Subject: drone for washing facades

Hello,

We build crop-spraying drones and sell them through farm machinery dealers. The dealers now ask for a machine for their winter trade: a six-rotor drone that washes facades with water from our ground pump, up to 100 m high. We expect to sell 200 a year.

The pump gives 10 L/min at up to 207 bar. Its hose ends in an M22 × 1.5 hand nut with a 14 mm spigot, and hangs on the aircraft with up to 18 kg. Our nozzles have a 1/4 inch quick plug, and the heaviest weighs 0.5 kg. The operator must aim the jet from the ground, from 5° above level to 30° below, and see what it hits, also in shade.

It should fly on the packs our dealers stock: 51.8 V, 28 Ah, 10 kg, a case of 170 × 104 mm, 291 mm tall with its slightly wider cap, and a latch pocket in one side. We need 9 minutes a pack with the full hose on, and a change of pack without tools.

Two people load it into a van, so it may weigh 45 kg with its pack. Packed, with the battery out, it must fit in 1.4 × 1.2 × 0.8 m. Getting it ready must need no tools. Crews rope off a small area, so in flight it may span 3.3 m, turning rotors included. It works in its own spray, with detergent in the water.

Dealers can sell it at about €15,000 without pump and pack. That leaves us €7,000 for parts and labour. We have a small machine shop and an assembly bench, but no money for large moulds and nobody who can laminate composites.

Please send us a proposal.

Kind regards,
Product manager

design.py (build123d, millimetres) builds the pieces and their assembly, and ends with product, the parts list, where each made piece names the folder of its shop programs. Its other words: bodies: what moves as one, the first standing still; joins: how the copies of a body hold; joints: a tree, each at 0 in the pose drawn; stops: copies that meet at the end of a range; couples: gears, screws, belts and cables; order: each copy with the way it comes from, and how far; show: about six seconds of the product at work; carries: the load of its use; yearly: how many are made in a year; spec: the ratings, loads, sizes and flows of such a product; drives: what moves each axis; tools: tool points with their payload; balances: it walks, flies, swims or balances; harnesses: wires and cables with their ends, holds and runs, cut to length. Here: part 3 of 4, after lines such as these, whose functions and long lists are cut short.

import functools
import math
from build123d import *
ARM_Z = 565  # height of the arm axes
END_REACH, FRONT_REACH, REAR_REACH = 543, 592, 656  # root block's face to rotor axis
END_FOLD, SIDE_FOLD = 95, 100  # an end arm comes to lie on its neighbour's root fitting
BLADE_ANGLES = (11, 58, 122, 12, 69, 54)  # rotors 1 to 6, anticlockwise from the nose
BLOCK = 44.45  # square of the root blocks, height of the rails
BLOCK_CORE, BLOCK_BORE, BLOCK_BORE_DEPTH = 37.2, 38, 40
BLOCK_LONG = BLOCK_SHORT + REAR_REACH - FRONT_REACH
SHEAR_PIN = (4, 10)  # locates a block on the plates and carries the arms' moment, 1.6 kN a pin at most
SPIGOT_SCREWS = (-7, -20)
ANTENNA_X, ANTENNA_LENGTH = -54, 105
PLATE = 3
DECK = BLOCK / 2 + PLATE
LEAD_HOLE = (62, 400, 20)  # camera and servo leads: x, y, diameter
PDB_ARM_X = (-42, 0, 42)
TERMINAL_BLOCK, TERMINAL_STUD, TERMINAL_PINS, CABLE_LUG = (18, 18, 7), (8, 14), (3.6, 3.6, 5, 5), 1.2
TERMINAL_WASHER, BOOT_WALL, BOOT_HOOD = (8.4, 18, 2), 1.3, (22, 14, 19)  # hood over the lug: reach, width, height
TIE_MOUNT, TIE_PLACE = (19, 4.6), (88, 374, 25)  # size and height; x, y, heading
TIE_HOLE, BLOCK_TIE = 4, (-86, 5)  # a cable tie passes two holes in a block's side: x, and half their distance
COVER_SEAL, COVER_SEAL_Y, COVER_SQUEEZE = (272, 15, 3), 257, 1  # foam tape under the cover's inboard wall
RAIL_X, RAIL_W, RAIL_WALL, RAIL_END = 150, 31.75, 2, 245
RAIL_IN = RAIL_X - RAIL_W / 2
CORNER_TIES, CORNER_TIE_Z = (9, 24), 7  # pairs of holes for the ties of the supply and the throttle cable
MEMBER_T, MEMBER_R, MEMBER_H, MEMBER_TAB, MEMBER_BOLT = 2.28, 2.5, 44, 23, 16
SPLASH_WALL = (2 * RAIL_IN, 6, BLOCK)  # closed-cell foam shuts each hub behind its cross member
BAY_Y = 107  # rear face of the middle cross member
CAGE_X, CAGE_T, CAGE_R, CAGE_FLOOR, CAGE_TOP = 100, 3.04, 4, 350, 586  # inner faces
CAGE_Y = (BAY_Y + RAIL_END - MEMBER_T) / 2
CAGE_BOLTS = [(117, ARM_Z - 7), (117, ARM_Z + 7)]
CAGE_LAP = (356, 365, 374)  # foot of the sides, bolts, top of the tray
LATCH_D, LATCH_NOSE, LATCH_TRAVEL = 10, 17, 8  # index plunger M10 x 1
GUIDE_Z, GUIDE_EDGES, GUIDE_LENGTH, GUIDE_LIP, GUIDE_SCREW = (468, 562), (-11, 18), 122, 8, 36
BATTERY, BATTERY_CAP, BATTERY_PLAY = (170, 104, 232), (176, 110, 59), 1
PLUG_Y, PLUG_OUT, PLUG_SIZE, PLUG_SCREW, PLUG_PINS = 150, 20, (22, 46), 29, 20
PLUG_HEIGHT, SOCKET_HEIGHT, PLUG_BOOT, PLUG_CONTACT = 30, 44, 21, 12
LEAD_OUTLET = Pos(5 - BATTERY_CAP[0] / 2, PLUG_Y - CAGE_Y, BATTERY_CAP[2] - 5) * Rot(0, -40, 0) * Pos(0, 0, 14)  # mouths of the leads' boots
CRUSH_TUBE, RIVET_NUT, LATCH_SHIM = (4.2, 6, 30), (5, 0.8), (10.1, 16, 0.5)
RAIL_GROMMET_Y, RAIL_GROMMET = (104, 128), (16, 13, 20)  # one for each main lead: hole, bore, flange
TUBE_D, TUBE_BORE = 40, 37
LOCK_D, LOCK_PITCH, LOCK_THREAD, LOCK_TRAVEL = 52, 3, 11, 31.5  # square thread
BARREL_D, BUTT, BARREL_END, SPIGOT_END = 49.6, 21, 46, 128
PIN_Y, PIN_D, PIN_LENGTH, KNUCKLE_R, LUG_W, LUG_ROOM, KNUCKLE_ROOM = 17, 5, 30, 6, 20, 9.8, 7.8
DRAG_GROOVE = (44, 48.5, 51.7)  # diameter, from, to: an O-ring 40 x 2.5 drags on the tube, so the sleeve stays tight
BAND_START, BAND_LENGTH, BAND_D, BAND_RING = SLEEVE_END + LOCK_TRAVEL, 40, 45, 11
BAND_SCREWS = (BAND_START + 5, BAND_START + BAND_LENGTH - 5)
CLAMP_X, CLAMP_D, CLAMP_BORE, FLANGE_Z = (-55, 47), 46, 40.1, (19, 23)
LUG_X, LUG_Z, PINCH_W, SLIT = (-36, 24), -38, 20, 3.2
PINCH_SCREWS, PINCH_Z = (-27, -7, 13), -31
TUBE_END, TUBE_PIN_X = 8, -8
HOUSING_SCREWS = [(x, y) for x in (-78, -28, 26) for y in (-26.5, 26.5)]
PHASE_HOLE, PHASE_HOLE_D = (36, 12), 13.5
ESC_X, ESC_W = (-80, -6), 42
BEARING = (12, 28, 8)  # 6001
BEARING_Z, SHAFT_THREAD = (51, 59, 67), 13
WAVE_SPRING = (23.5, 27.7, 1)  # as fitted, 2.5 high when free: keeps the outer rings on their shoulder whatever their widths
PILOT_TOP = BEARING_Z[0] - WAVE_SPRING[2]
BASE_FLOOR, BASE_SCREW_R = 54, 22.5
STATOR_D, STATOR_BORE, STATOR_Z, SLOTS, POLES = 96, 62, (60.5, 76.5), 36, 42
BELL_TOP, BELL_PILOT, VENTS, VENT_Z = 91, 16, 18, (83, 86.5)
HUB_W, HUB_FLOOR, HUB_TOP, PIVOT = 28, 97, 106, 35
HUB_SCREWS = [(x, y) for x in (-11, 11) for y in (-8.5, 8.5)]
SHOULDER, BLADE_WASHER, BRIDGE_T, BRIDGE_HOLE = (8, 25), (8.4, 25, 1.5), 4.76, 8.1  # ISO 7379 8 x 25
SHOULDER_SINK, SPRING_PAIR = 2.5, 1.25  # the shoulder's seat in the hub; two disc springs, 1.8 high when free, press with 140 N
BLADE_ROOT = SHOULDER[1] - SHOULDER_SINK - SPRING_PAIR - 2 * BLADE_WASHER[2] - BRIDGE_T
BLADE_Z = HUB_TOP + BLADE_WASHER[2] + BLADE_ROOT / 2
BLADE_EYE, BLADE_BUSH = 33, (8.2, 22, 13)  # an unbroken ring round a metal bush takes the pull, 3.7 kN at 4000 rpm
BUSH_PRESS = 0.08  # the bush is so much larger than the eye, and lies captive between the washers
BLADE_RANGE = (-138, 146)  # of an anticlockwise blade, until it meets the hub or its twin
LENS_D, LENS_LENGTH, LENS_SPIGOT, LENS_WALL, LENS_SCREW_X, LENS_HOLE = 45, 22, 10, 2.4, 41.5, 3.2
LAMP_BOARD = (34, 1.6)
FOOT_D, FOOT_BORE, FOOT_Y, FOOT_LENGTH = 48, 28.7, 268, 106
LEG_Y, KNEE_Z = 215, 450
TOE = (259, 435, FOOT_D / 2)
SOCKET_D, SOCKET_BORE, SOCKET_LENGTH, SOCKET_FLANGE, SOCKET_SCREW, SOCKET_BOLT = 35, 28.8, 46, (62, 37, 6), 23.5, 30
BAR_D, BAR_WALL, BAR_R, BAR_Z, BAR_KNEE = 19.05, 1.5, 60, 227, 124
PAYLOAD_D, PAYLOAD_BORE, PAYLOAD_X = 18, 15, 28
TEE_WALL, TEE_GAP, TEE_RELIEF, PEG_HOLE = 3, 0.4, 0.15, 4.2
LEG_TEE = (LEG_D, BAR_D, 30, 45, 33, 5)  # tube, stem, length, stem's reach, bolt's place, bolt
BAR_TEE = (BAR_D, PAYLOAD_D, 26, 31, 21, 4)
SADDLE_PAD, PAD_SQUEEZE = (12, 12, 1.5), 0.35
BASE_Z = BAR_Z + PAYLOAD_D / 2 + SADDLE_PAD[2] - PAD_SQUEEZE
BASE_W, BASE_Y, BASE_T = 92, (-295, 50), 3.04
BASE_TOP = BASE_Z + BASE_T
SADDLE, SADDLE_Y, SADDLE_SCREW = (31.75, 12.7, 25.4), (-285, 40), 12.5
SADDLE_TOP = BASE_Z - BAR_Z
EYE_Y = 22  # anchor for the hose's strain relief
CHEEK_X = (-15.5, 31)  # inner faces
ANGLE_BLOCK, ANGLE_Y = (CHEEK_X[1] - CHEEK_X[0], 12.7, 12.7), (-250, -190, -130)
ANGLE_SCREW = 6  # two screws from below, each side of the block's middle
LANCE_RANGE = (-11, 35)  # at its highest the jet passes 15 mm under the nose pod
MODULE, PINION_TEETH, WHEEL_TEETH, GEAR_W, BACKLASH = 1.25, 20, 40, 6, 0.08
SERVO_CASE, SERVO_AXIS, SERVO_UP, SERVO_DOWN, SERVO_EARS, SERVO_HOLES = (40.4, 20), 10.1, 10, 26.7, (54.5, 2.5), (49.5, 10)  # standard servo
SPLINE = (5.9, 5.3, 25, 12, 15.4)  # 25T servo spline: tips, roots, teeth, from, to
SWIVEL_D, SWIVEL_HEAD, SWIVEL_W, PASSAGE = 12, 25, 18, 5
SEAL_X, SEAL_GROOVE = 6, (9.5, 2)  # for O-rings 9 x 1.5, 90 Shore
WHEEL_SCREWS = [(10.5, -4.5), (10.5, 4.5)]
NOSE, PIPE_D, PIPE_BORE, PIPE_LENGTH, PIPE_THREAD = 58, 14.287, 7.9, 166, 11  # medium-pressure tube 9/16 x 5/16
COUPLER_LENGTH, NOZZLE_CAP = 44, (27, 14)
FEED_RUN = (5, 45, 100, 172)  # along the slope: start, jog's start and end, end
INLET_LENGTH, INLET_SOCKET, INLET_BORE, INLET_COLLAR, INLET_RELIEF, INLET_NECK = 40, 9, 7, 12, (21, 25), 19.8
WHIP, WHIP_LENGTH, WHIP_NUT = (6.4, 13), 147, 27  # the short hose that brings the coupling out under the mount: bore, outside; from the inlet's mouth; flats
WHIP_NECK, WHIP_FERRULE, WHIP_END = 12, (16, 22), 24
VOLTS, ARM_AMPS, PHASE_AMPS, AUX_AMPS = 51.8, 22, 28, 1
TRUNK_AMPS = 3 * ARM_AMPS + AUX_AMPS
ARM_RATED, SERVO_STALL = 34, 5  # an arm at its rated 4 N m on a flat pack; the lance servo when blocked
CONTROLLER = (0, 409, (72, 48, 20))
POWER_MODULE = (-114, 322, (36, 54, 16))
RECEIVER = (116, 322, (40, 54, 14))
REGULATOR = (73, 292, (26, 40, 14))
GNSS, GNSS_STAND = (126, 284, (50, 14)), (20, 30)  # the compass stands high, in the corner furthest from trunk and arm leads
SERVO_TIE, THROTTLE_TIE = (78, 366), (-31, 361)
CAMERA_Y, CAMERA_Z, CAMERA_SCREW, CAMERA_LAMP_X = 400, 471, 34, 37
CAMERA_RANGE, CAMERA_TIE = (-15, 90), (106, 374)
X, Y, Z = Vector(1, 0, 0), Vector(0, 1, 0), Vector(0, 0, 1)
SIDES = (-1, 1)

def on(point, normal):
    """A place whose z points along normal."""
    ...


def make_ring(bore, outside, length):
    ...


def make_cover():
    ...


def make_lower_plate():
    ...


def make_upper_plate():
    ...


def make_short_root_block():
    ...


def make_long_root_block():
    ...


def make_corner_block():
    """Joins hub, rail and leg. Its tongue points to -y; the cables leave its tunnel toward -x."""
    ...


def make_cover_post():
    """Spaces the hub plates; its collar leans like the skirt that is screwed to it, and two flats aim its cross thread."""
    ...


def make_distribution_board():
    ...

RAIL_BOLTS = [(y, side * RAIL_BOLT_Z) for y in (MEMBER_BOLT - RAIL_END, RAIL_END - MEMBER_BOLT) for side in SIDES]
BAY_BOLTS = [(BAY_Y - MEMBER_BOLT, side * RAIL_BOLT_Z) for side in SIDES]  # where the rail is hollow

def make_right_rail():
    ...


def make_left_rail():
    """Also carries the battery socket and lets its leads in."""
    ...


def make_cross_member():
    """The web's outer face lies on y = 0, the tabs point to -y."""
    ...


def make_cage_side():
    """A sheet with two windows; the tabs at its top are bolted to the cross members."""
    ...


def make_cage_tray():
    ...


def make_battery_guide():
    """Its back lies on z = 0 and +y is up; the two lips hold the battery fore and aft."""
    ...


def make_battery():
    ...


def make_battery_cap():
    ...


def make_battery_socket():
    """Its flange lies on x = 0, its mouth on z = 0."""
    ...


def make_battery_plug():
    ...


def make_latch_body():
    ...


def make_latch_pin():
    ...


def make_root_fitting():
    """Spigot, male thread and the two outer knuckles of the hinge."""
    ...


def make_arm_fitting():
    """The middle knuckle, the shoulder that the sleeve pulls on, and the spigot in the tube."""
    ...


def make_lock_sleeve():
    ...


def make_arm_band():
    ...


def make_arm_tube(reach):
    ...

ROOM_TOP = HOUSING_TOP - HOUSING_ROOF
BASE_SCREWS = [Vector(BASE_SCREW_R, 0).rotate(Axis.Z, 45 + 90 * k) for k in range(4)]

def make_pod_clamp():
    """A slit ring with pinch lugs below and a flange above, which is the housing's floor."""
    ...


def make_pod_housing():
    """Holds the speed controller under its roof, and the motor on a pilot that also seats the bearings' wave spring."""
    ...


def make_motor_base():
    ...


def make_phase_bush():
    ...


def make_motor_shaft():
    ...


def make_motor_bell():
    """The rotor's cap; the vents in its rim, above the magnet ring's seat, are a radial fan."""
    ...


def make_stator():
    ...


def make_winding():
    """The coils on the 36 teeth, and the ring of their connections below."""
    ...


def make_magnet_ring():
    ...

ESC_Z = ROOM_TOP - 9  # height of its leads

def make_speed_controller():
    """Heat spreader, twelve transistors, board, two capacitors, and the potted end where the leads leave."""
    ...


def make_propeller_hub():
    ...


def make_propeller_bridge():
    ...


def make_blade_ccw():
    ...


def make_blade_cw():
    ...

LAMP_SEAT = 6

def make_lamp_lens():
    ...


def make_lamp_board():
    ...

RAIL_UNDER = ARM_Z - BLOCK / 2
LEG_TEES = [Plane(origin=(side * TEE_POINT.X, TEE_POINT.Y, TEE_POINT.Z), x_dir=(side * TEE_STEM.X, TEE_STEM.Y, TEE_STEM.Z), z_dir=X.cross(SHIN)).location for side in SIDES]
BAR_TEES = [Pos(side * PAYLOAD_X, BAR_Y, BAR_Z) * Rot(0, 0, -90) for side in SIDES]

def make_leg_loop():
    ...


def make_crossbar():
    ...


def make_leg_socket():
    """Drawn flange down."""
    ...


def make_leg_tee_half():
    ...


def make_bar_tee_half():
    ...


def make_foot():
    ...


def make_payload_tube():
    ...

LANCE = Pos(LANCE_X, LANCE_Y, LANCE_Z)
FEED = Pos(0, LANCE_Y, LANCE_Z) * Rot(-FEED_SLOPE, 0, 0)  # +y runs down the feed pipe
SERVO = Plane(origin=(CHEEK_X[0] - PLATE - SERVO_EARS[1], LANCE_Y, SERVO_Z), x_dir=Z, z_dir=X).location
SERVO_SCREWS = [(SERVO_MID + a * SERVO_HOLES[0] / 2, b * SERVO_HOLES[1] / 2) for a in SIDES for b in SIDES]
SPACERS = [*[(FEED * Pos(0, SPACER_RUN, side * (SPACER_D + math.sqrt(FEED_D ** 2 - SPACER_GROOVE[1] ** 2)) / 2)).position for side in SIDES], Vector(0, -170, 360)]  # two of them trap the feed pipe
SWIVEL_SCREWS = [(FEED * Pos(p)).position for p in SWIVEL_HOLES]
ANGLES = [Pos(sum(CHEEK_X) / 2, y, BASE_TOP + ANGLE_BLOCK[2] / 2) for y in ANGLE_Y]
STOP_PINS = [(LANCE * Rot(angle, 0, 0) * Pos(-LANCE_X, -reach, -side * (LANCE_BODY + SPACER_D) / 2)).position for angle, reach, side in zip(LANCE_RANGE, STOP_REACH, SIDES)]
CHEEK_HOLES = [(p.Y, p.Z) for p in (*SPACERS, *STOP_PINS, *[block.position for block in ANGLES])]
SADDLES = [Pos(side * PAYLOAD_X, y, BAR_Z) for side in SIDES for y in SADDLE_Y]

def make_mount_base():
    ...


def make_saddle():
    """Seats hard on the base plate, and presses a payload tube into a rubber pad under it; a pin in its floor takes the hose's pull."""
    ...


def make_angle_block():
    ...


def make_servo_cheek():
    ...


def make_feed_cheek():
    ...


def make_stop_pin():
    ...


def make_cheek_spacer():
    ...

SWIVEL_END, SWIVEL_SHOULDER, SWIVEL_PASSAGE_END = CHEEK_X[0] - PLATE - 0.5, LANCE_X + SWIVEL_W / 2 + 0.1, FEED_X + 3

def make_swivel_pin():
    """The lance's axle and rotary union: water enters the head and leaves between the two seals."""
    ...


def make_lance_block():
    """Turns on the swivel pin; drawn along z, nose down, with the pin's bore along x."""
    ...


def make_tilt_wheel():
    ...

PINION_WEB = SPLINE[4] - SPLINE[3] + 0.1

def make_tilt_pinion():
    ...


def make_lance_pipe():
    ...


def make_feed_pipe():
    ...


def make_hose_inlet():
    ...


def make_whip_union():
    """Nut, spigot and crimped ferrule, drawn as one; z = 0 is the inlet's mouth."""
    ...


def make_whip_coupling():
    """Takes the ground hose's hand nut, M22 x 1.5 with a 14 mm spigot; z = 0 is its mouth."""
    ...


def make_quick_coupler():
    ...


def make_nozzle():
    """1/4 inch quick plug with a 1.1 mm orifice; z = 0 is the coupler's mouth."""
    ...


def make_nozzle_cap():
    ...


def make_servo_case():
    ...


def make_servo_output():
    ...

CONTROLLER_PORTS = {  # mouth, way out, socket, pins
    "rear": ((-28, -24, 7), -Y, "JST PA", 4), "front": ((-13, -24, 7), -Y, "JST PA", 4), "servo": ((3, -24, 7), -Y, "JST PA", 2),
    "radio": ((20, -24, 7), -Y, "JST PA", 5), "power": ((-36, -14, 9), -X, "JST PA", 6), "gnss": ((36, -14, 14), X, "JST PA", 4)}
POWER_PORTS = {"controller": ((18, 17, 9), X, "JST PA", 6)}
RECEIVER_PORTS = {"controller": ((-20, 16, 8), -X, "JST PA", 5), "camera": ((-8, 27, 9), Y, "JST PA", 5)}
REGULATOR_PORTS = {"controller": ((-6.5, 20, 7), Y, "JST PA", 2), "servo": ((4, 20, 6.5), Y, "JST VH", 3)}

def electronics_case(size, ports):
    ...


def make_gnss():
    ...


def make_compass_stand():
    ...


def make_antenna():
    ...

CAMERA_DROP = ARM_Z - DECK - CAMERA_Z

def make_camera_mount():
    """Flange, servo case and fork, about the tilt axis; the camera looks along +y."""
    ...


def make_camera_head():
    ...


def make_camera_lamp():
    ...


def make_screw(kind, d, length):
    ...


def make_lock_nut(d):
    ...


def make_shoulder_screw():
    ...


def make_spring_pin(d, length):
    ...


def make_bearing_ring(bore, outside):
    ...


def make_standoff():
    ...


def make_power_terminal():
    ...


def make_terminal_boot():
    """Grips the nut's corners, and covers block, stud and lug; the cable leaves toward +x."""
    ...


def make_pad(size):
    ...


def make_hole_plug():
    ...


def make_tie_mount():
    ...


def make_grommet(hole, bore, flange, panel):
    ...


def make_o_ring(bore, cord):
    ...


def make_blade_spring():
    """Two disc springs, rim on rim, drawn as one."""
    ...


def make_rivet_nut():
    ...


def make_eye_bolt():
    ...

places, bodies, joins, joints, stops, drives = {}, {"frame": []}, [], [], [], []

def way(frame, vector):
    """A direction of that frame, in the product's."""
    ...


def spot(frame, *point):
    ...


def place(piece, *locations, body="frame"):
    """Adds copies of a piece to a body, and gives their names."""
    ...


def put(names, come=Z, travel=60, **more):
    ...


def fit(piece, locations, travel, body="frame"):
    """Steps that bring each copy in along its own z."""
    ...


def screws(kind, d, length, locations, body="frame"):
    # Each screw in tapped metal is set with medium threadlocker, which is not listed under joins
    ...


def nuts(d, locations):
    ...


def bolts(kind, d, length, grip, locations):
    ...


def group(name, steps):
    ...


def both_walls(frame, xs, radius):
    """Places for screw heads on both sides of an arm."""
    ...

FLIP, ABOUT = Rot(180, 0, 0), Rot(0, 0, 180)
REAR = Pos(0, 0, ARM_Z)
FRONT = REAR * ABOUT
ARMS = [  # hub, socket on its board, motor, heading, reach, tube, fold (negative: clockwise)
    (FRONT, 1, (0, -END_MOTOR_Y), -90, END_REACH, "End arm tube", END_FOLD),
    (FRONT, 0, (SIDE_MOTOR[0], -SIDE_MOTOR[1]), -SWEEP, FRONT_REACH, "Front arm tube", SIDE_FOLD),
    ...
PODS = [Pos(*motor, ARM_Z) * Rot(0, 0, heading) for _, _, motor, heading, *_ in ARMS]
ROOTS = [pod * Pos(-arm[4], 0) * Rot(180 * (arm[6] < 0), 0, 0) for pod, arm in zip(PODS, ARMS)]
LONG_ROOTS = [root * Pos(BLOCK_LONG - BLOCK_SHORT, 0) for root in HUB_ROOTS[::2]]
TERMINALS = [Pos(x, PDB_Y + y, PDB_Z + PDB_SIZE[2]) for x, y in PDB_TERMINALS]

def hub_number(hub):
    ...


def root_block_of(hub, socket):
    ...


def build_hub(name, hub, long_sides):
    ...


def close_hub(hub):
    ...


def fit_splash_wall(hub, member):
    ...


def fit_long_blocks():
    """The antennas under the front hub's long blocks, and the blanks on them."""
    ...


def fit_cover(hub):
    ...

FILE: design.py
def build_frame():
    cage_side = CAGE_X + CAGE_T
    guides = [Plane(origin=(side * CAGE_X, CAGE_Y, z), x_dir=Y * -side, z_dir=X * -side).location for side in SIDES for z in GUIDE_Z]
    latch = on((cage_side + LATCH_SHIM[2], CAGE_Y, GUIDE_Z[0]), X)
    socket = Pos(-RAIL_X - RAIL_W / 2 - RIVET_NUT[1], PLUG_Y, ARM_Z + 25)
    tubes = [on((side * (RAIL_IN + RAIL_WALL), y, ARM_Z + z), X * side) for side in SIDES for y, z in BAY_BOLTS]
    joins.extend([f"Rivet nut-{k}", "Left rail-1", "crimp"] for k in (1, 2))
    joints.append({"name": "battery latch", "type": "slide", "on": "frame", "moves": "latch", "at": latch.position, "axis": X, "range": [0, LATCH_TRAVEL]})
    return [
        *build_hub("front hub", FRONT, True), *build_hub("rear hub", REAR, False),
        group("cage", [
            put(place("Cage tray", Pos(0, CAGE_Y))), put(place("Cage side", Pos(0, CAGE_Y), Pos(0, CAGE_Y) * ABOUT)),
            *bolts("Button", 4, 12, 2 * CAGE_T, [on((side * cage_side, CAGE_Y + end * GUIDE_SCREW, CAGE_LAP[1]), X * side) for side in SIDES for end in SIDES]),
            *fit("Battery guide", guides, 30),
            *screws("Button", 4, 16, [on((side * cage_side, CAGE_Y + end * GUIDE_SCREW, z), X * side) for side in SIDES for end in SIDES for z in GUIDE_Z]),
            *fit("Latch shim", [latch * Pos(0, 0, -LATCH_SHIM[2])], 10), put([*place("Latch body", latch), *place("Latch pin", latch, body="latch")], X, 30),
            put(place("Cross member", Pos(0, BAY_Y, ARM_Z)), -Y), put(place("Cross member", Pos(0, RAIL_END, ARM_Z)), Y),
            *bolts("Cap", 4, 12, CAGE_T + MEMBER_T, [on((side * x, BAY_Y - MEMBER_T, z), -Y) for x, z in CAGE_BOLTS for side in SIDES]),
            *bolts("Button", 4, 12, CAGE_T + MEMBER_T, [on((side * x, RAIL_END, z), Y) for x, z in CAGE_BOLTS for side in SIDES])]),
        put(["@rear hub"]),
        put([*place("Left rail", Pos(-RAIL_X, 0, ARM_Z)), *place("Right rail", Pos(RAIL_X, 0, ARM_Z))], -Y, 80),
        put(["@front hub"], -Y, 80), put(["@cage"], Z, 280), put(place("Cross member", FRONT * Pos(0, RAIL_END))),
        *bolts("Cap", 4, 40, RAIL_W + MEMBER_T, [on((side * (RAIL_X + RAIL_W / 2), y, ARM_Z + z), X * side) for side in SIDES for y, z in RAIL_BOLTS]),
        *fit("Crush tube", tubes, 35), *bolts("Cap", 4, 40, CRUSH_TUBE[2] + RAIL_WALL + MEMBER_T, [tube * Pos(0, 0, CRUSH_TUBE[2]) for tube in tubes]),
        *fit("Rivet nut", [socket * on((RIVET_NUT[1], side * PLUG_SCREW, -25), -X) for side in SIDES], 10),
        *fit("Rail grommet", [on((-RAIL_X, y, RAIL_UNDER), -Z) for y in RAIL_GROMMET_Y], 10),
        fit_splash_wall(FRONT, "Cross member-3"), fit_splash_wall(REAR, "Cross member-2"),
        put(place("Battery socket", socket), -X),
        *screws("Button", 3, 10, [socket * on((-3.5, side * PLUG_SCREW, -25), -X) for side in SIDES])]


def clamp_tees(piece, sizes, tees, length):
    _, stem, _, _, bolt_x, bolt = sizes
    boss = stem / 2 + TEE_WALL + 0.3
    return [*fit(piece, [tee * turn for tee in tees for turn in (Pos(), FLIP)], 25), *bolts("Button", bolt, length, 2 * boss, [tee * Pos(bolt_x, 0, boss) for tee in tees])]


def build_landing_gear():
    sockets = [Plane(origin=(side * RAIL_X, end * LEG_Y, RAIL_UNDER), x_dir=Y * side, z_dir=-Z).location for side in SIDES for end in SIDES]
    steps = [*fit("Leg socket", sockets, 30), *screws("Cap", 5, 16, [s * Pos(side * SOCKET_SCREW, 0, SOCKET_FLANGE[2]) for s in sockets for side in SIDES])]
    for name, turn in (("right leg", Pos()), ("left leg", ABOUT)):
        leg, feet = place("Leg loop", turn), place("Foot", *[turn * on((TOE[0], end * FOOT_Y - FOOT_LENGTH / 2, TOE[2]), Y) for end in SIDES])
        joins.extend([foot, *leg, "glue"] for foot in feet)
        steps += [group(name, [put(leg), {"put": feet, "along": leg[0]}]), put(["@" + name], -Z)]
    return [*steps, *bolts("Button", 5, 45, SOCKET_D, [s * on((0, SOCKET_D / 2, SOCKET_BOLT), Y) for s in sockets]),
            put(place("Crossbar", Pos()), Y), put(place("Crossbar", ABOUT), -Y),
            *clamp_tees("Leg tee half", LEG_TEE, [turn * tee for turn in (Pos(), ABOUT) for tee in LEG_TEES], 35),
            put(place("Payload tube", *[Pos(side * PAYLOAD_X, 0, BAR_Z) for side in SIDES])),
            *clamp_tees("Bar tee half", BAR_TEE, [turn * tee for turn in (Pos(), ABOUT) for tee in BAR_TEES], 30)]


def rotor_frame(n):
    return Pos(PODS[n - 1].position) * Rot(0, 0, BLADE_ANGLES[n - 1])


def build_pod(n):
    pod, spun, arm, rotor = PODS[n - 1], rotor_frame(n), f"arm {n}", f"rotor {n}"
    lamp = pod * Plane(origin=(CLAMP_X[1], 0, 0), x_dir=-Z, z_dir=X).location
    bearings = [[*place("Bearing outer ring", pod * Pos(0, 0, z), body=arm), *place("Bearing inner ring", pod * Pos(0, 0, z), body=rotor)] for z in reversed(BEARING_Z)]
    joins.extend([f"{a}-{n}", f"{b}-{n}", "glue"] for a, b in (("Stator", "Motor base"), ("Speed controller", "Pod housing"), ("Lamp board", "Lamp lens"), ("Phase bush", "Pod housing")))
    joins.extend([[f"Magnet ring-{n}", f"Motor bell-{n}", "press"], *[[outer, f"Motor base-{n}", "press"] for outer, _ in bearings]])
    joints.append({"name": rotor, "type": "hinge", "on": arm, "moves": rotor, "at": spot(pod, 0, 0, BEARING_Z[1]), "axis": Z})
    drives.append({"joint": rotor, "by": [f"Stator-{n}", f"Magnet ring-{n}"], "rated": 4, "peak": 10, "speed": 24000})
    return [
        group(f"stator {n}", [
            put(place("Motor base", pod, body=arm)), *[put(pair, -Z, 40) for pair in bearings], put(place("Motor shaft", pod, body=rotor), -Z),
            put([*place("Stator", pod, body=arm), *place("Winding", pod, body=arm)])]),
        # Each bell is then balanced with putty to G 6.3
        group(f"bell {n}", [put(place("Motor bell", spun, body=rotor)), put(place("Magnet ring", spun, body=rotor), -Z)]),
        group(f"lamp {n}", [put(place("Lamp lens", lamp, body=arm)), put(place("Lamp board", lamp * Pos(0, 0, LAMP_SEAT - LAMP_BOARD[1]), body=arm), way(pod, -X), 30)]),
        group(f"pod {n}", [
            put(place("Pod housing", pod, body=arm)), put(place("Phase bush", pod * Pos(*PHASE_HOLE, ROOM_TOP), body=arm), -Z),
            put(place("Wave spring", pod * Pos(0, 0, PILOT_TOP), body=arm)), put([f"@stator {n}"]),
            *screws("Cap", 4, 12, [pod * Pos(p + Z * BASE_FLOOR) for p in BASE_SCREWS], arm),
            put([f"@bell {n}"]), *screws("Button", 6, 16, [spun * Pos(0, 0, BELL_TOP + 3)], rotor),
            put(place("Speed controller", pod, body=arm), -Z), put(place("Pod clamp", pod, body=arm), -Z),
            *screws("Cap", 3, 10, [pod * on((x, y, FLANGE_Z[0]), -Z) for x, y in HOUSING_SCREWS], arm),
            put([f"@lamp {n}"], way(pod, X), 30), *screws("Button", 3, 6, both_walls(pod, [LENS_SCREW_X], CLAMP_D / 2), arm)])]


def stowed(n):
    """Joint values at which a rotor's blades lie back along its arm."""
    return {f"rotor {n}": (ARMS[n - 1][3] + 90 - BLADE_ANGLES[n - 1]) % 360, f"blade {n}a": 90, f"blade {n}b": -90}


def build_arm(n):
    pod, root, arm, (hub, socket, *_, tube, fold) = PODS[n - 1], ROOTS[n - 1], f"arm {n}", ARMS[n - 1]
    sleeve, out, unscrewed = f"sleeve {n}", way(pod, X), 360 * LOCK_TRAVEL / LOCK_PITCH
    tube = place(tube, root, body=arm)
    beside = n + (1 if fold > 0 else -1)  # the arm that it folds toward; side arms fold before end arms
    first = {**stowed(n), **stowed(beside), f"lock {n}": unscrewed, **({f"lock {beside}": unscrewed, f"fold {beside}": SIDE_FOLD} if fold == END_FOLD else {})}
    joins.extend([[f"Hinge pin-{n}", f"Root fitting-{n}", "press"], [*tube, f"Arm fitting-{n}", "glue"]])
    joins.append([f"Root fitting-{n}", root_block_of(hub, socket), "glue"])  # retaining compound fills the seat, so that the arm cannot rock
    # The hinge pin is a coiled spring pin: its grip in the knuckles, about 3 N m, keeps a folded arm where it is put
    joints.append({"name": f"fold {n}", "type": "hinge", "on": "frame", "moves": arm, "at": spot(root, BUTT, PIN_Y), "axis": way(root, Z), "range": [0, abs(fold)], "after": first,
                   "holds_by": [f"Hinge pin-{n}", f"Arm fitting-{n}"]})
    # The sleeve leaves its thread after three and a half turns and slides the rest of its range
    joints.append({"name": f"lock {n}", "type": "screw", "on": arm, "moves": sleeve, "at": spot(root, LOCK_THREAD, 0), "axis": out, "pitch": LOCK_PITCH, "range": [0, unscrewed], "comes_out": True})
    stops.append({"joint": f"fold {n}", "at": 0, "between": [f"Arm fitting-{n}", f"Root fitting-{n}"]})
    return [
        *build_pod(n),
        group(sleeve, [put(place("Lock sleeve", root, body=sleeve)), put(place("Sleeve ring", root * on((sum(DRAG_GROOVE[1:]) / 2, 0, 0), X), body=sleeve), out, 20)]),
        group(arm, [
            put(place("Root fitting", root)), put(place("Arm fitting", root, body=arm), out, 20), *fit("Hinge pin", [root * Pos(BUTT, PIN_Y, -PIN_LENGTH / 2)], 40),
            put(tube, out, 100),  # wiped and cured before the sleeve goes over it
            {"put": ["@" + sleeve], "path": [out * 4 * LOCK_PITCH, out * 680], "lead": LOCK_PITCH, "at": root.position},
            put(place("Arm band", root, body=arm), out, 620),
            *screws("Button", 4, 8, both_walls(root, BAND_SCREWS, BAND_D / 2), arm),
            put([f"@pod {n}"], out, 120), *screws("Button", 3, 6, both_walls(pod, [TUBE_PIN_X], CLAMP_D / 2), arm),
            *screws("Cap", 4, 20, [pod * on((x, PINCH_W / 2, PINCH_Z), Y) for x in PINCH_SCREWS], arm)]),
        put(["@" + arm], out), *screws("Cap", 4, 8, both_walls(root, SPIGOT_SCREWS, BLOCK / 2))]


def fit_propeller(n):
    # The two blades of a rotor are paired by weight to 0.2 g, and balanced with their hub
    spun, rotor = rotor_frame(n), f"rotor {n}"
    pivots = [spun * turn * Pos(PIVOT, 0, HUB_TOP) for turn in (Pos(), ABOUT)]
    lower, bushes, blades, stack = place("Blade washer", *pivots, body=rotor), [], [], BLADE_ROOT + 2 * BLADE_WASHER[2]
    for pivot, washer, letter in zip(pivots, lower, "ab"):
        name = f"blade {n}{letter}"
        blades += place("Blade CCW" if n % 2 else "Blade CW", pivot * Pos(0, 0, BLADE_Z - HUB_TOP), body=name)
        bushes += place("Blade bush", pivot * Pos(0, 0, BLADE_Z - HUB_TOP - BLADE_BUSH[2] / 2), body=name)
        joins.append([bushes[-1], blades[-1], "press"])
        joints.append({"name": name, "type": "hinge", "on": rotor, "moves": name, "at": spot(pivot, 0, 0, BLADE_Z - HUB_TOP), "axis": Z, "range": sorted(a if n % 2 else -a for a in BLADE_RANGE), "holds_by": [washer, blades[-1]]})
    return [put(place("Propeller hub", spun, body=rotor)), *screws("Cap", 4, 16, [spun * Pos(x, y, HUB_FLOOR) for x, y in HUB_SCREWS], rotor),
            put(lower), put(blades), put(bushes), put(place("Blade washer", *[pivot * Pos(0, 0, BLADE_WASHER[2] + BLADE_ROOT) for pivot in pivots], body=rotor)),
            put(place("Propeller bridge", spun * Pos(0, 0, HUB_TOP + stack), body=rotor)),
            put(place("Blade spring", *[pivot * Pos(0, 0, stack + BRIDGE_T) for pivot in pivots], body=rotor)),
            *fit("Blade bolt", [pivot * Pos(0, 0, -SHOULDER_SINK) for pivot in pivots], 36, rotor)]

def fit_camera():
    camera = FRONT * Pos(0, CAMERA_Y, CAMERA_Z - ARM_Z)
    lamps = [camera * on((side * CAMERA_LAMP_X, 19, 0), Y) for side in SIDES]
    joints.append({"name": "camera tilt", "type": "hinge", "on": "frame", "moves": "camera", "at": camera.position, "axis": X, "range": CAMERA_RANGE})
    drives.append({"joint": "camera tilt", "by": ["Camera mount-1", "Camera head-1"], "rated": 0.06, "peak": 0.18, "speed": 120})
    return [put([*place("Camera mount", camera), *place("Camera head", camera, body="camera"), *place("Camera lamp", *lamps, body="camera")], -Z),
            *bolts("Cap", 3, 12, 3 + PLATE, [camera * on((side * CAMERA_SCREW, 0, CAMERA_DROP - 3), -Z) for side in SIDES])]


def fit_electronics():
    units = (("Flight controller", CONTROLLER), ("Power module", POWER_MODULE), ("Receiver", RECEIVER), ("Servo regulator", REGULATOR), ("Compass stand", GNSS))
    boxes = [place(name, FRONT * Pos(x, y, DECK))[0] for name, (x, y, _) in units]
    boxes += place("Tie mount", *[FRONT * Pos(x, y, DECK) * Rot(0, 0, 90) for x, y in (CAMERA_TIE, SERVO_TIE, THROTTLE_TIE)])
    puck, grommet = place("Satellite antenna", FRONT * Pos(*GNSS[:2], DECK + GNSS_STAND[1])), place("Plate grommet", FRONT * Pos(*LEAD_HOLE[:2], DECK))
    joins.extend([*[[box, "Upper plate-1", "glue"] for box in boxes], [*puck, "Compass stand-1", "glue"]])  # adhesive pads
    joins.append([*grommet, "Upper plate-1", "snap"])
    return [put(grommet, Z, 10), put(boxes), put(puck)]


def build_lance_mount():
    flat = Plane.YZ.location
    left, right = CHEEK_X[0] - PLATE, CHEEK_X[1] + PLATE
    ahead = LANCE * on((0, 0, 0), -Y)
    mouth = NOSE + PIPE_LENGTH - 2 * PIPE_THREAD + COUPLER_LENGTH
    wheel = LANCE * Plane(origin=(-SWIVEL_W / 2, 0, 0), x_dir=Y, z_dir=-X).location
    pinion = SERVO * Rot(0, 0, 180 / PINION_TEETH)
    inlet = FEED * on((0, FEED_RUN[-1] - INLET_SOCKET, 0), Y)
    whip = [place(name, inlet * Pos(0, 0, INLET_LENGTH + z))[0] for name, z in (("Whip union", 0), ("Whip hose", WHIP_NECK), ("Whip coupling", WHIP_LENGTH))]
    joins.extend([["Feed pipe-1", "Swivel pin-1", "solder"], ["Hose inlet-1", "Feed pipe-1", "solder"]])  # silver brazed with a torch
    joins.extend(["Lance pipe-1", fitting, "glue"] for fitting in ("Lance block-1", "Quick coupler-1"))  # anaerobic sealant shuts and locks the G1/4 threads
    joins.extend([whip[1], ferrule, "crimp"] for ferrule in whip[::2])
    pins = place("Shear pin", *[saddle * Pos(0, 0, SADDLE_TOP - SADDLE[2]) for saddle in SADDLES])
    joins.extend([pin, f"Saddle-{k + 1}", "press"] for k, pin in enumerate(pins))
    joins.extend([f"Saddle pad-{k + 1}", "Mount base-1", "glue"] for k in range(len(SADDLES)))
    joins.extend([["Nozzle-1", "Quick coupler-1", "snap"], ["Nozzle cap-1", "Nozzle-1", "press"]])  # the snap is a ball lock, freed by its collar
    joints.append({"name": "lance tilt", "type": "hinge", "on": "frame", "moves": "lance", "at": LANCE.position, "axis": X, "range": LANCE_RANGE})
    joints.append({"name": "tilt servo", "type": "hinge", "on": "frame", "moves": "pinion", "at": spot(SERVO, 0, 0, SERVO_UP), "axis": X})
    stops.extend({"joint": "lance tilt", "at": angle, "between": ["Lance block-1", f"Stop pin-{k + 1}"]} for k, angle in enumerate(LANCE_RANGE))
    drives.append({"joint": "lance tilt", "by": ["Servo case-1", "Servo output-1"], "rated": 2.8, "peak": 8, "speed": 200})
    return [
        group("lance", [
            put(place("Lance block", LANCE * Rot(-90, 0, 0), body="lance")), put(place("Tilt wheel", wheel, body="lance"), -X),
            *screws("Cap", 3, 12, [wheel * Pos(x, y, GEAR_W) for x, y in WHEEL_SCREWS], "lance"),
            put(place("Lance pipe", ahead * Pos(0, 0, NOSE - PIPE_THREAD), body="lance"), -Y),
            put(place("Quick coupler", ahead * Pos(0, 0, mouth - COUPLER_LENGTH), body="lance"), -Y),
            put([*place("Nozzle", ahead * Pos(0, 0, mouth), body="lance"), *place("Nozzle cap", ahead * Pos(0, 0, mouth), body="lance")], -Y)]),
        group("swivel", [
            put(place("Swivel pin", FEED)), put(place("Feed pipe", FEED), way(FEED, Y), 20),
            *fit("Hose inlet", [inlet], 20), put(whip, way(FEED, Y), 20),  # the whip is tightened here, and stays on
            *[put(place("Swivel seal", LANCE * on((x, 0, 0), X)), -X) for x in (SEAL_X, -SEAL_X)], put(["@lance"], -X)]),
        group("servo", [
            put(place("Servo cheek", Pos(left, 0) * flat)), put([*place("Servo case", SERVO), *place("Servo output", pinion, body="pinion")], -X),
            *bolts("Cap", 3, 10, SERVO_EARS[1] + PLATE, [SERVO * on((x, y, 0), -Z) for x, y in SERVO_SCREWS]),
            put(place("Tilt pinion", pinion * Pos(0, 0, SPLINE[3]), body="pinion"), X),
            put(place("Washer M3", pinion * Pos(0, 0, SPLINE[3] + PINION_WEB), body="pinion"), X),
            *screws("Button", 3, 6, [pinion * Pos(0, 0, SPLINE[3] + PINION_WEB + 0.5)], "pinion")]),
        group("lance mount", [
            put(place("Mount base", Pos(0, 0, BASE_Z))), put(place("Angle block", *ANGLES)), *fit("Saddle pad", [saddle * on(Z * SADDLE_TOP, -Z) for saddle in SADDLES], 10),
            *screws("Button", 3, 10, [block * on((side * ANGLE_SCREW, 0, -BASE_T - ANGLE_BLOCK[2] / 2), -Z) for block in ANGLES for side in SIDES]),
            *fit("Hose eye", [on((0, EYE_Y, BASE_Z), -Z)], 20), *nuts(6, [Pos(0, EYE_Y, BASE_TOP)]),
            put(place("Feed cheek", Pos(CHEEK_X[1], 0) * flat)), put(["@swivel"], way(FEED, -Y), 380),
            *[{"put": place("Cheek spacer", on(p + X * CHEEK_X[0], X)), "path": [way(FEED, Z * 3 * side), X * -60]} for p, side in zip(SPACERS, (*SIDES, 1))],
            put(place("Stop pin", *[on(p + X * CHEEK_X[0], X) for p in STOP_PINS]), -X),
            *screws("Cap", 3, 8, [on((right, y, z), X) for y, z in (*CHEEK_HOLES, *[(p.Y, p.Z) for p in SWIVEL_SCREWS])]),
            put(["@servo"], -X), *screws("Cap", 3, 8, [on((left, y, z), -X) for y, z in CHEEK_HOLES]),
            *fit("Bonded seal", [FEED * on((SWIVEL_END, 0, 0), -X)], 10), *screws("Cap", 6, 8, [FEED * on((SWIVEL_END - 1, 0, 0), -X)])]),
        {"put": ["@lance mount"], "path": [Z * 96, X * 80, Y * -700]}, put(place("Saddle", *SADDLES), -Z, 30), put(pins, -Z, 15),
        *screws("Cap", 3, 10, [saddle * Pos(side * SADDLE_SCREW, 0, BASE_TOP - BAR_Z) for saddle in SADDLES for side in SIDES])]


def fit_battery():
    pack = Pos(0, CAGE_Y, CAGE_FLOOR)
    joins.append(["Battery plug-1", "Battery socket-1", "press"])  # sprung contacts, pulled by hand
    joins.append(["Battery cap-1", "Battery-1", "glue"])  # the pack comes screwed shut and sealed
    return [put([*place("Battery", pack), *place("Battery cap", pack * Pos(0, 0, BATTERY[2]))], Z, 320, aside={"Latch pin-1": X * LATCH_TRAVEL}),
            put(place("Battery plug", places["Battery socket"][0] * Pos(-PLUG_OUT, 0)), Z, 30)]


ROTORS = range(1, len(ARMS) + 1)
order = [*build_frame(), *build_landing_gear(), *[step for n in ROTORS for step in build_arm(n)],
         *fit_long_blocks(), *fit_camera(), *close_hub(FRONT), *close_hub(REAR), *fit_electronics(), *build_lance_mount(), *fit_cover(FRONT), *fit_cover(REAR),
         *[step for n in ROTORS for step in fit_propeller(n)], *fit_battery()]
joins += [[f"Rail grommet-{k}", "Left rail-1", "snap"] for k in (1, 2)]


# Rail    source                     volts  amps: hover, peak  feeds
# VBAT    battery, fused in its cap  51.8   133, 367           rear board by 35 mm2; front board by the 25 mm2 trunk, 67 and 184 A
# VAUX    front board, fuse 3 A      51.8   0.3, 1             power module
# VSERVO  front board, fuse 2 A      51.8   0.3, 1             servo regulator
# +7V4    servo regulator            7.4    1.8, 5             lance servo
# +12V    power module               12     0.8                receiver, and through it the camera with its tilt servo and lamps
# +5V     power module               5      0.8                flight controller, satellite antenna
# Each motor has its speed controller in the pod: AWG12 and an XT90 (22 A, 61 A at full speed), and a throttle pair from the flight
# controller by way of its hub's board; it also gives the pod's lamp 12 V. The motors are sensorless and have no brakes. They are
# stopped by radio, and the battery plug is the isolator. The pack gives 58.8 V DC at most, so nothing is earthed.
# Plug and terminals bear the peak; the power wires are silicone, 200 C, and bear it for a minute. Signal plugs latch, and are packed with grease.
def end_on(copy, by, frame, at, out, row=None, **more):
    return {"on": copy, "by": by, "at": spot(frame, *at), "out": way(frame, out), **({"row": way(frame, row)} if row else {}), **more}


def board_end(hub, number, **more):
    return {"board": f"Distribution board-{hub_number(hub)}", "ref": f"J{number}", **more}


def port(unit, ports, name):
    mouth, out, socket, pins = ports[name]
    return end_on(unit + "-1", f"{socket} {pins}", places[unit][0], mouth, out, Z.cross(out), keyed="marker sleeves")


def led(frame, *points):
    return [spot(frame, *point) for point in points]


def breakout(frame, at, along):
    return {"at": spot(frame, *at), "along": way(frame, along)}


def mount_tie(number, radius):
    return {"tie": f"Tie mount-{number}", **breakout(places["Tie mount"][number - 1], (0, 0, TIE_MOUNT[1] + radius), X)}


def corner_tie(hub, side, x, y, z=0):
    """A tie through the outer wall of a corner block."""
    return {"tie": f"Corner block-{2 * hub_number(hub) - (side < 0)}", **breakout(hub, (side * (RAIL_X + x), RAIL_END + y, z), Y)}


def lead(name, after, start, end, length, points, wires, holds=None, **cover):
    """One run between two ends, wired pin to pin; wires: net, size and colour, amps."""
    return {"name": name, "after": after, "ends": {"a": start, "b": end}, "holds": holds or {}, "runs": [{"via": ["a", length, *points, "b"], **cover}],
            "wires": [[net, f"a.{k + 1}", f"b.{k + 1}", size, amps] for k, (net, size, amps) in enumerate(wires)]}


def braided(*via):
    return {"via": via, "cover": "braid"}


def thin(*wires):
    return [(net, "AWG26 silicone " + colour, amps) for net, colour, amps in wires]


def pod_leads(n):
    pod, esc, (x, y) = PODS[n - 1], f"Speed controller-{n}", PHASE_HOLE
    coils = pod * Pos(x, y, STATOR_Z[0] - 3.5)
    return [
        lead(f"Phase leads {n}", esc, end_on(esc, "solder", pod, (ESC_X[1], y, ESC_Z - 3), X, Y, pitch=5.2),
             end_on(f"Winding-{n}", "lead", coils, (0, 0, 0), -Z, pins={str(k + 1): spot(coils * Rot(0, 0, 240 + 120 * k), 2.8, 0) for k in range(3)}),
             65, led(pod, (22, y, ESC_Z - 4), (x, y, ROOM_TOP + 2)),
             [(f"{phase}{n}", "4 mm2 silicone " + colour, PHASE_AMPS) for phase, colour in zip("UVW", ("blue", "yellow", "orange"))], cover="braid"),
        lead(f"Lamp lead {n}", f"Pod clamp-{n}", end_on(esc, "lead", pod, (ESC_X[1], -18, ESC_Z), X, Y, pitch=1.5), {"board": f"Lamp board-{n}", "ref": "J1"},
             90, led(pod, (18, -17, ESC_Z + 2), (30, -9, 22), (27, -14, 4), (28, -8, -8), (35, -1, -2)), thin(("+12V", "red", 0.06), ("GND", "black", 0.06)), cover="twisted")]


def arm_lead(n):
    (hub, socket, *_), pod, root = ARMS[n - 1], PODS[n - 1], ROOTS[n - 1]
    x = PDB_ARM_X[socket]
    fork = mount_tie(2 * hub_number(hub) - (x < 0), 5) if x else {"tie": root_block_of(hub, socket), **breakout(root, (BLOCK_TIE[0], BLOCK_CORE / 2 - 5.3, 0), X)}
    lengths = (64, 130, 912) if x else (41, 110, 728)
    pins = {str(k + 1): spot(pod, ESC_X[1], y, ESC_Z + z) for k, (y, z) in enumerate(((-7, 0), (-2, 0), (-5.2, 4), (-3.8, 4)))}
    return {
        "name": f"Arm lead {n}", "after": f"@arm {n}",
        "ends": {"power": board_end(hub, 5 + socket), "throttle": board_end(hub, 8 + socket, keyed="each stands behind its arm's power socket"),
                 "esc": end_on(f"Speed controller-{n}", "lead", pod, (ESC_X[1], -4.5, ESC_Z + 1), X, pins=pins)},
        "holds": {"fork": fork},
        "runs": [{"via": ["power", lengths[0], "fork"], "cover": "twisted"}, {"via": ["throttle", lengths[1], *led(hub, (x, 296, 12), (x, 335, 6)), "fork"], "cover": "twisted"},
                 braided("fork", lengths[2], *led(root, (-45, 0, 0), (BUTT, 0, 0), (SPIGOT_END, 0, 0)), *led(pod, (0, 0, -4), (24, -3, 15)), "esc")],
        "wires": [["GND", "power.1", "esc.1", "AWG12 silicone black", ARM_AMPS], ["VBAT", "power.2", "esc.2", "AWG12 silicone red", ARM_AMPS],
                  [f"PWM{socket + 1}", "throttle.1", "esc.3", "AWG26 silicone white", 0.01], ["RETURN", "throttle.2", "esc.4", "AWG26 silicone black", 0.01]]}


def terminals(hub, side, mm2):
    """Tubular lugs on the plus and minus terminal at one side of a board, and the tie in that side's corner block."""
    numbers = [k + side + (0 if hub is FRONT else len(TERMINALS)) for k in (2, 3)]
    plus, minus = (end_on(f"Power terminal-{k}", "ring M8", places["Power terminal"][k - 1], (0, 0, TERMINAL_BLOCK[2]), X * side, Z, mm2=mm2) for k in numbers)
    return plus, minus, corner_tie(hub, side, 1, CORNER_TIES[0])


def supply_leads():
    plug, amps = places["Battery plug"][0], TRUNK_AMPS + 3 * ARM_AMPS
    plus, minus, fork = terminals(REAR, -1, 35)
    (rear_plus, rear_minus, rear_fork), (front_plus, front_minus, front_fork) = terminals(REAR, 1, 25), terminals(FRONT, -1, 25)
    contacts = {f"{pole}_contact": plug * Pos(0, side * PLUG_PINS / 2, -SOCKET_HEIGHT - PLUG_BOOT) for pole, side in zip(("minus", "plus"), SIDES)}
    loops = [braided(name, length, *led(contact, (-2, 2, -24), (17, -17, -48)), *led(REAR * Pos(-RAIL_X, y), (2, -3, -60), (0, 0, -22), (0, 22, rise)), "rail")
             for (name, contact), y, length, rise in zip(contacts.items(), RAIL_GROMMET_Y, (235, 225), (6, 0))]
    return [
        lead("Battery lead", "Battery plug-1", end_on("Battery cap-1", "lead", places["Battery cap"][0] * LEAD_OUTLET, (0, 0, 0), Z, Y, pitch=PLUG_PINS),
             end_on("Battery plug-1", "solder", plug, (0, 0, PLUG_HEIGHT + PLUG_BOOT), Z, Y, pitch=PLUG_PINS), 250, led(plug, (85, 0, 78), (83, 0, 115), (42, 0, 150), (0, 0, 115)),
             [("GND", "35 mm2 silicone black", amps), ("VBAT", "35 mm2 silicone black", amps)]),
        {"name": "Main lead", "after": "Battery socket-1",
         "ends": {**{name: end_on("Battery socket-1", "solder", contact, (0, 0, 0), -Z) for name, contact in contacts.items()}, "plus": plus, "minus": minus},
         "holds": {"rail": breakout(REAR, (1.5 - RAIL_X, RAIL_GROMMET_Y[1] + 42, 0), Y), "fork": fork},
         "runs": [*loops, braided("rail", 85, "fork"), braided("fork", 108, *led(REAR, (-135, 294, 0)), "plus"), braided("fork", 97, *led(REAR, (-128, 283, 0)), "minus")],
         "wires": [["GND", "minus_contact.1", "minus.1", "35 mm2 silicone black", amps], ["VBAT", "plus_contact.1", "plus.1", "35 mm2 silicone red", amps]]},
        {"name": "Trunk", "after": "Battery socket-1",
         "ends": {"rear_plus": rear_plus, "rear_minus": rear_minus, "front_plus": front_plus, "front_minus": front_minus}, "holds": {"rear": rear_fork, "front": front_fork},
         "runs": [braided("rear", 511, (RAIL_X, 0, ARM_Z - 8), "front"),
                  *[braided(hub, length, spot(frame, side * x, y, 0), f"{hub}_{pole}")
                    for hub, frame, side in (("rear", REAR, 1), ("front", FRONT, -1)) for pole, length, x, y in (("plus", 108, 135, 294), ("minus", 95, 128, 280))]],
         "wires": [["GND", "rear_minus.1", "front_minus.1", "25 mm2 silicone black", TRUNK_AMPS], ["VBAT", "rear_plus.1", "front_plus.1", "25 mm2 silicone red", TRUNK_AMPS]]}]


def throttle_cable(name, hub, via, holds=None):
    cores = [[net, str(k + 1), str(k + 1), colour, 0.01] for k, (net, colour) in enumerate(zip(("PWM1", "PWM2", "PWM3", "RETURN"), ("white", "yellow", "green", "brown")))]
    return {"name": f"Throttle cable {name}", "after": "Flight controller-1", "holds": holds or {}, "runs": [["a", *via, "b"]],
            "ends": {"a": port("Flight controller", CONTROLLER_PORTS, name), "b": board_end(hub, 11)},
            "cables": [{"kind": "4x0.08 screened cable", "d": 2.8, "from": "a", "to": "b", "cores": cores}]}


def fused_lead(unit, size, socket, side, net, length, points):
    """From an outlet of the front board to the side of a unit on the upper plate."""
    return lead(f"{unit} lead", "Flight controller-1", board_end(FRONT, socket, keyed="each reaches only the outlet on its own side"),
                end_on(unit + "-1", "lead", places[unit][0], (side * size[0] / 2, -14, 8), X * side, Y, pitch=2.5), length, points,
                [("GND", "AWG20 silicone black", AUX_AMPS), (net, "AWG20 silicone red", AUX_AMPS)], cover="twisted")


def control_leads():
    last, (hole_x, hole_y, _) = "Flight controller-1", LEAD_HOLE
    controller = {name: port("Flight controller", CONTROLLER_PORTS, name) for name in CONTROLLER_PORTS}
    rim = X.rotate(Axis.Z, 110)
    return [
        throttle_cable("front", FRONT, [145, *led(FRONT, (-8, 340, 36), (-2, 288, 32))]),
        throttle_cable("rear", REAR, [21, "deck", 210, *led(FRONT, (-34, 315, 21), (-62, 293, 16), (-135, 293, 12)), "front", 555, *led(FRONT, (-RAIL_X - 7.5, RAIL_END - 30, 7.5)),
                                      *led(REAR, (RAIL_X + 7.5, RAIL_END - 30, 7.5)), "rear", 205, *led(REAR, (135, 293, 12), (65, 291, 17), (20, 276, 27))],
                       {"deck": mount_tie(7, 1.5), "front": corner_tie(FRONT, -1, 10.8, CORNER_TIES[1], 4), "rear": corner_tie(REAR, 1, 10.8, CORNER_TIES[1], 4)}),
        fused_lead("Power module", POWER_MODULE[2], 12, 1, "VAUX", 104, led(FRONT, (-30, 275, 28), (-60, 302, 34))),
        fused_lead("Servo regulator", REGULATOR[2], 13, -1, "VSERVO", 55, led(FRONT, (31, 273, 28))),
        lead("Controller supply", last, port("Power module", POWER_PORTS, "controller"), controller["power"], 94, led(FRONT, (-64, 354, 35), (-58, 384, 35)),
             thin(("+12V", "yellow", 0.8), ("+5V", "red", 0.4), ("+5V", "red", 0.4), ("VSENSE", "white", 0.01), ("GND", "black", 0.8), ("GND", "black", 0.8)), cover="braid"),
        lead("Receiver lead", last, controller["radio"], port("Receiver", RECEIVER_PORTS, "controller"), 101, led(FRONT, (38, 352, 38)),
             thin(("+12V", "yellow", 0.8), ("SBUS", "white", 0.01), ("TX>RX", "green", 0.01), ("RX>TX", "blue", 0.01), ("GND", "black", 0.8)), cover="twisted"),
        lead("Satellite lead", "Satellite antenna-1", controller["gnss"],
             end_on("Satellite antenna-1", "lead", places["Satellite antenna"][0], rim * GNSS[2][0] / 2 + Z * 5, rim, Z.cross(rim), pitch=1.2),
             135, led(FRONT, (85, 370, 50)), thin(("+5V", "red", 0.2), ("CANH", "white", 0.01), ("CANL", "blue", 0.01), ("GND", "black", 0.2)), cover="twisted"),
        lead("Camera lead", last, port("Receiver", RECEIVER_PORTS, "camera"), end_on("Camera mount-1", "lead", places["Camera mount"][0], (26, 0, CAMERA_DROP - 24), X, Y, pitch=1.2),
             22, ["tie", 166, *led(FRONT, (90, 398, 40), *[(hole_x + 3, hole_y + 3, z) for z in (DECK + 4, -DECK - 4)])],
             thin(("+12V", "black", 0.45), ("VIDEO+", "black", 0.01), ("VIDEO-", "black", 0.01), ("TILT", "black", 0.01), ("GND", "black", 0.45)), {"tie": mount_tie(5, 1.6)}, cover="twisted"),
        lead("Servo signal", last, controller["servo"], port("Servo regulator", REGULATOR_PORTS, "controller"), 100, led(FRONT, (30, 345, 33)),
             thin(("PWM", "white", 0.01), ("GND", "black", 0.01)), cover="twisted"),
        lead("Servo lead", "Saddle-1", port("Servo regulator", REGULATOR_PORTS, "servo"),
             end_on("Servo case-1", "lead", SERVO, (SERVO_AXIS - SERVO_CASE[0] + 5, SERVO_CASE[1] / 2, 3 - SERVO_DOWN), Y, X, pitch=2),
             50, ["tie", 490, *led(FRONT, (70, 388, 38), *[(hole_x - 3, hole_y - 2, z) for z in (DECK + 2, -DECK - 4)]), *led(LANCE, (-52, -172, 30), (-50, -110, -55))],
             [("PWM", "AWG20 silicone white", 0.01), ("+7V4", "AWG20 silicone red", SERVO_STALL), ("GND", "AWG20 silicone black", SERVO_STALL)], {"tie": mount_tie(6, 2.5)}, cover="braid")]


def antenna_lead(k, length):
    root, side = FRONT * LONG_ROOTS[k], SIDES[k]
    points = [*led(root, (ANTENNA_X - 24, 11 * side, -7), (-BLOCK_LONG, 10 * side, 8)), *led(FRONT, (side * 75, 345, 16), (side * 35, 322, 26), (66, 304 + 10 * k, 44))]
    return {"name": f"Antenna lead {k + 1}", "after": "Flight controller-1", "runs": [["a", length, *points, "b"]],
            "ends": {"a": end_on(f"Antenna-{k + 1}", "lead", root, (ANTENNA_X, 0, 4 - BLOCK / 2), Vector(-2, side, 1).normalized()),
                     "b": end_on("Receiver-1", "U.FL", places["Receiver"][0], (-14, 10 * k - 18, RECEIVER[2][2]), Z, exit=way(FRONT, -X), keyed="either socket will do")},
            "cables": [{"kind": "coax", "d": 1.13, "from": "a", "to": "b", "amps": 0.01}]}


harnesses = [*supply_leads(), *[harness for n in ROTORS for harness in (*pod_leads(n), arm_lead(n))], *control_leads(), antenna_lead(0, 405), antenna_lead(1, 340)]


def copies(name, piece):
    return [location * piece for location in places[name]]


if __name__ == "__main__":
    assembly = Compound(children=[
        *copies("Short root block", make_short_root_block()),  # Short root block
        *copies("Long root block", make_long_root_block()),  # Long root block
        *copies("Lower plate", make_lower_plate()),  # Lower plate
        *copies("Distribution board", make_distribution_board()),  # Distribution board
        *copies("Tie mount", make_tie_mount()),  # Tie mount
        *copies("Power terminal", make_power_terminal()),  # Power terminal
        *copies("Terminal washer", make_ring(*TERMINAL_WASHER)),  # Terminal washer
        *copies("Terminal nut", make_lock_nut(TERMINAL_STUD[0])),  # Terminal nut
        *copies("Terminal boot", make_terminal_boot()),  # Terminal boot
        *copies("Corner block", make_corner_block()),  # Corner block
        *copies("Cover post", make_cover_post()),  # Cover post
        *copies("Standoff", make_standoff()),  # Standoff
        *copies("Plate grommet", make_grommet(LEAD_HOLE[2], 17, 24, PLATE)),  # Plate grommet
        *copies("Blind grommet", make_grommet(LEAD_HOLE[2], 0, 24, PLATE)),  # Blind grommet
        *copies("Shear pin", make_spring_pin(*SHEAR_PIN)),  # Shear pin
        *copies("Splash wall", make_pad(SPLASH_WALL)),  # Splash wall
        *copies("Hole plug", make_hole_plug()),  # Hole plug
        *copies("Cage tray", make_cage_tray()),  # Cage tray
        *copies("Cage side", make_cage_side()),  # Cage side
        *copies("Battery guide", make_battery_guide()),  # Battery guide
        *copies("Latch shim", make_ring(*LATCH_SHIM)),  # Latch shim
        *copies("Latch body", make_latch_body()),  # Latch body
        *copies("Latch pin", make_latch_pin()),  # Latch pin
        *copies("Cross member", make_cross_member()),  # Cross member
        *copies("Left rail", make_left_rail()),  # Left rail
        *copies("Right rail", make_right_rail()),  # Right rail
        *copies("Crush tube", make_ring(*CRUSH_TUBE)),  # Crush tube
        *copies("Rivet nut", make_rivet_nut()),  # Rivet nut
        *copies("Rail grommet", make_grommet(*RAIL_GROMMET, RAIL_WALL)),  # Rail grommet
        *copies("Battery socket", make_battery_socket()),  # Battery socket
        *copies("Leg socket", make_leg_socket()),  # Leg socket
        *copies("Leg loop", make_leg_loop()),  # Leg loop
        *copies("Foot", make_foot()),  # Foot
        *copies("Crossbar", make_crossbar()),  # Crossbar
        *copies("Leg tee half", make_leg_tee_half()),  # Leg tee half
        *copies("Payload tube", make_payload_tube()),  # Payload tube
        *copies("Bar tee half", make_bar_tee_half()),  # Bar tee half
        *copies("End arm tube", make_arm_tube(END_REACH)),  # End arm tube
        *copies("Bearing outer ring", make_bearing_ring(17.2, BEARING[1])),  # Bearing outer ring
        *copies("Bearing inner ring", make_bearing_ring(BEARING[0], 17.1)),  # Bearing inner ring
        *copies("Motor base", make_motor_base()),  # Motor base
        *copies("Motor shaft", make_motor_shaft()),  # Motor shaft
        *copies("Stator", make_stator()),  # Stator
        *copies("Winding", make_winding()),  # Winding
        *copies("Motor bell", make_motor_bell()),  # Motor bell
        *copies("Magnet ring", make_magnet_ring()),  # Magnet ring
        *copies("Lamp lens", make_lamp_lens()),  # Lamp lens
        *copies("Lamp board", make_lamp_board()),  # Lamp board
        *copies("Pod housing", make_pod_housing()),  # Pod housing
        *copies("Phase bush", make_phase_bush()),  # Phase bush
        *copies("Wave spring", make_ring(*WAVE_SPRING)),  # Wave spring
        *copies("Speed controller", make_speed_controller()),  # Speed controller
        *copies("Pod clamp", make_pod_clamp()),  # Pod clamp
        *copies("Root fitting", make_root_fitting()),  # Root fitting
        *copies("Arm fitting", make_arm_fitting()),  # Arm fitting
        *copies("Hinge pin", make_spring_pin(PIN_D, PIN_LENGTH)),  # Hinge pin
        *copies("Lock sleeve", make_lock_sleeve()),  # Lock sleeve
        *copies("Sleeve ring", make_o_ring(TUBE_D, 2.5)),  # Sleeve ring
        *copies("Arm band", make_arm_band()),  # Arm band
        *copies("Front arm tube", make_arm_tube(FRONT_REACH)),  # Front arm tube
        *copies("Rear arm tube", make_arm_tube(REAR_REACH)),  # Rear arm tube
        *copies("Antenna", make_antenna()),  # Antenna
        *copies("Camera mount", make_camera_mount()),  # Camera mount
        *copies("Camera head", make_camera_head()),  # Camera head
        *copies("Camera lamp", make_camera_lamp()),  # Camera lamp
        *copies("Upper plate", make_upper_plate()),  # Upper plate
        *copies("Flight controller", electronics_case(CONTROLLER[2], CONTROLLER_PORTS)),  # Flight controller
        *copies("Power module", electronics_case(POWER_MODULE[2], POWER_PORTS)),  # Power module
        *copies("Receiver", electronics_case(RECEIVER[2], RECEIVER_PORTS)),  # Receiver
        *copies("Servo regulator", electronics_case(REGULATOR[2], REGULATOR_PORTS)),  # Servo regulator
        *copies("Compass stand", make_compass_stand()),  # Compass stand
        *copies("Satellite antenna", make_gnss()),  # Satellite antenna
        *copies("Lance block", make_lance_block()),  # Lance block
        *copies("Tilt wheel", make_tilt_wheel()),  # Tilt wheel
        *copies("Lance pipe", make_lance_pipe()),  # Lance pipe
        *copies("Quick coupler", make_quick_coupler()),  # Quick coupler
        *copies("Nozzle", make_nozzle()),  # Nozzle
        *copies("Nozzle cap", make_nozzle_cap()),  # Nozzle cap
        *copies("Swivel pin", make_swivel_pin()),  # Swivel pin
        *copies("Feed pipe", make_feed_pipe()),  # Feed pipe
        *copies("Hose inlet", make_hose_inlet()),  # Hose inlet
        *copies("Whip union", make_whip_union()),  # Whip union
        *copies("Whip hose", make_ring(*WHIP, WHIP_LENGTH - WHIP_NECK - WHIP_END)),  # Whip hose
        *copies("Whip coupling", make_whip_coupling()),  # Whip coupling
        *copies("Swivel seal", make_o_ring(9, 1.5)),  # Swivel seal
        *copies("Servo cheek", make_servo_cheek()),  # Servo cheek
        *copies("Servo case", make_servo_case()),  # Servo case
        *copies("Servo output", make_servo_output()),  # Servo output
        *copies("Tilt pinion", make_tilt_pinion()),  # Tilt pinion
        *copies("Mount base", make_mount_base()),  # Mount base
        *copies("Angle block", make_angle_block()),  # Angle block
        *copies("Saddle pad", make_pad(SADDLE_PAD)),  # Saddle pad
        *copies("Hose eye", make_eye_bolt()),  # Hose eye
        *copies("Feed cheek", make_feed_cheek()),  # Feed cheek
        *copies("Cheek spacer", make_cheek_spacer()),  # Cheek spacer
        *copies("Stop pin", make_stop_pin()),  # Stop pin
        *copies("Bonded seal", make_ring(6.1, 11, 1)),  # Bonded seal
        *copies("Saddle", make_saddle()),  # Saddle
        *copies("Cover", make_cover()),  # Cover
        *copies("Cover seal", make_pad(COVER_SEAL)),  # Cover seal
        *copies("Blade washer", make_ring(*BLADE_WASHER)),  # Blade washer
        *copies("Blade bush", make_ring(BLADE_BUSH[0], BLADE_BUSH[1] + BUSH_PRESS, BLADE_BUSH[2])),  # Blade bush
        *copies("Blade CCW", make_blade_ccw()),  # Blade CCW
        *copies("Propeller hub", make_propeller_hub()),  # Propeller hub
        *copies("Propeller bridge", make_propeller_bridge()),  # Propeller bridge
        *copies("Blade spring", make_blade_spring()),  # Blade spring
        *copies("Blade bolt", make_shoulder_screw()),  # Blade bolt
        *copies("Blade CW", make_blade_cw()),  # Blade CW
        *copies("Battery", make_battery()),  # Battery
        *copies("Battery cap", make_battery_cap()),  # Battery cap
        *copies("Battery plug", make_battery_plug()),  # Battery plug
        *copies("Button screw M3x6", make_screw("Button", 3, 6)),  # Button screw M3x6
        *copies("Button screw M3x10", make_screw("Button", 3, 10)),  # Button screw M3x10
        *copies("Button screw M4x8", make_screw("Button", 4, 8)),  # Button screw M4x8
        *copies("Button screw M4x10", make_screw("Button", 4, 10)),  # Button screw M4x10
        *copies("Button screw M4x12", make_screw("Button", 4, 12)),  # Button screw M4x12
        *copies("Button screw M4x16", make_screw("Button", 4, 16)),  # Button screw M4x16
        *copies("Button screw M4x30", make_screw("Button", 4, 30)),  # Button screw M4x30
        *copies("Button screw M5x35", make_screw("Button", 5, 35)),  # Button screw M5x35
        *copies("Button screw M5x45", make_screw("Button", 5, 45)),  # Button screw M5x45
        *copies("Button screw M6x16", make_screw("Button", 6, 16)),  # Button screw M6x16
        *copies("Cap screw M3x8", make_screw("Cap", 3, 8)),  # Cap screw M3x8
        *copies("Cap screw M3x10", make_screw("Cap", 3, 10)),  # Cap screw M3x10
        *copies("Cap screw M3x12", make_screw("Cap", 3, 12)),  # Cap screw M3x12
        *copies("Cap screw M4x8", make_screw("Cap", 4, 8)),  # Cap screw M4x8
        *copies("Cap screw M4x10", make_screw("Cap", 4, 10)),  # Cap screw M4x10
        *copies("Cap screw M4x12", make_screw("Cap", 4, 12)),  # Cap screw M4x12
        *copies("Cap screw M4x16", make_screw("Cap", 4, 16)),  # Cap screw M4x16
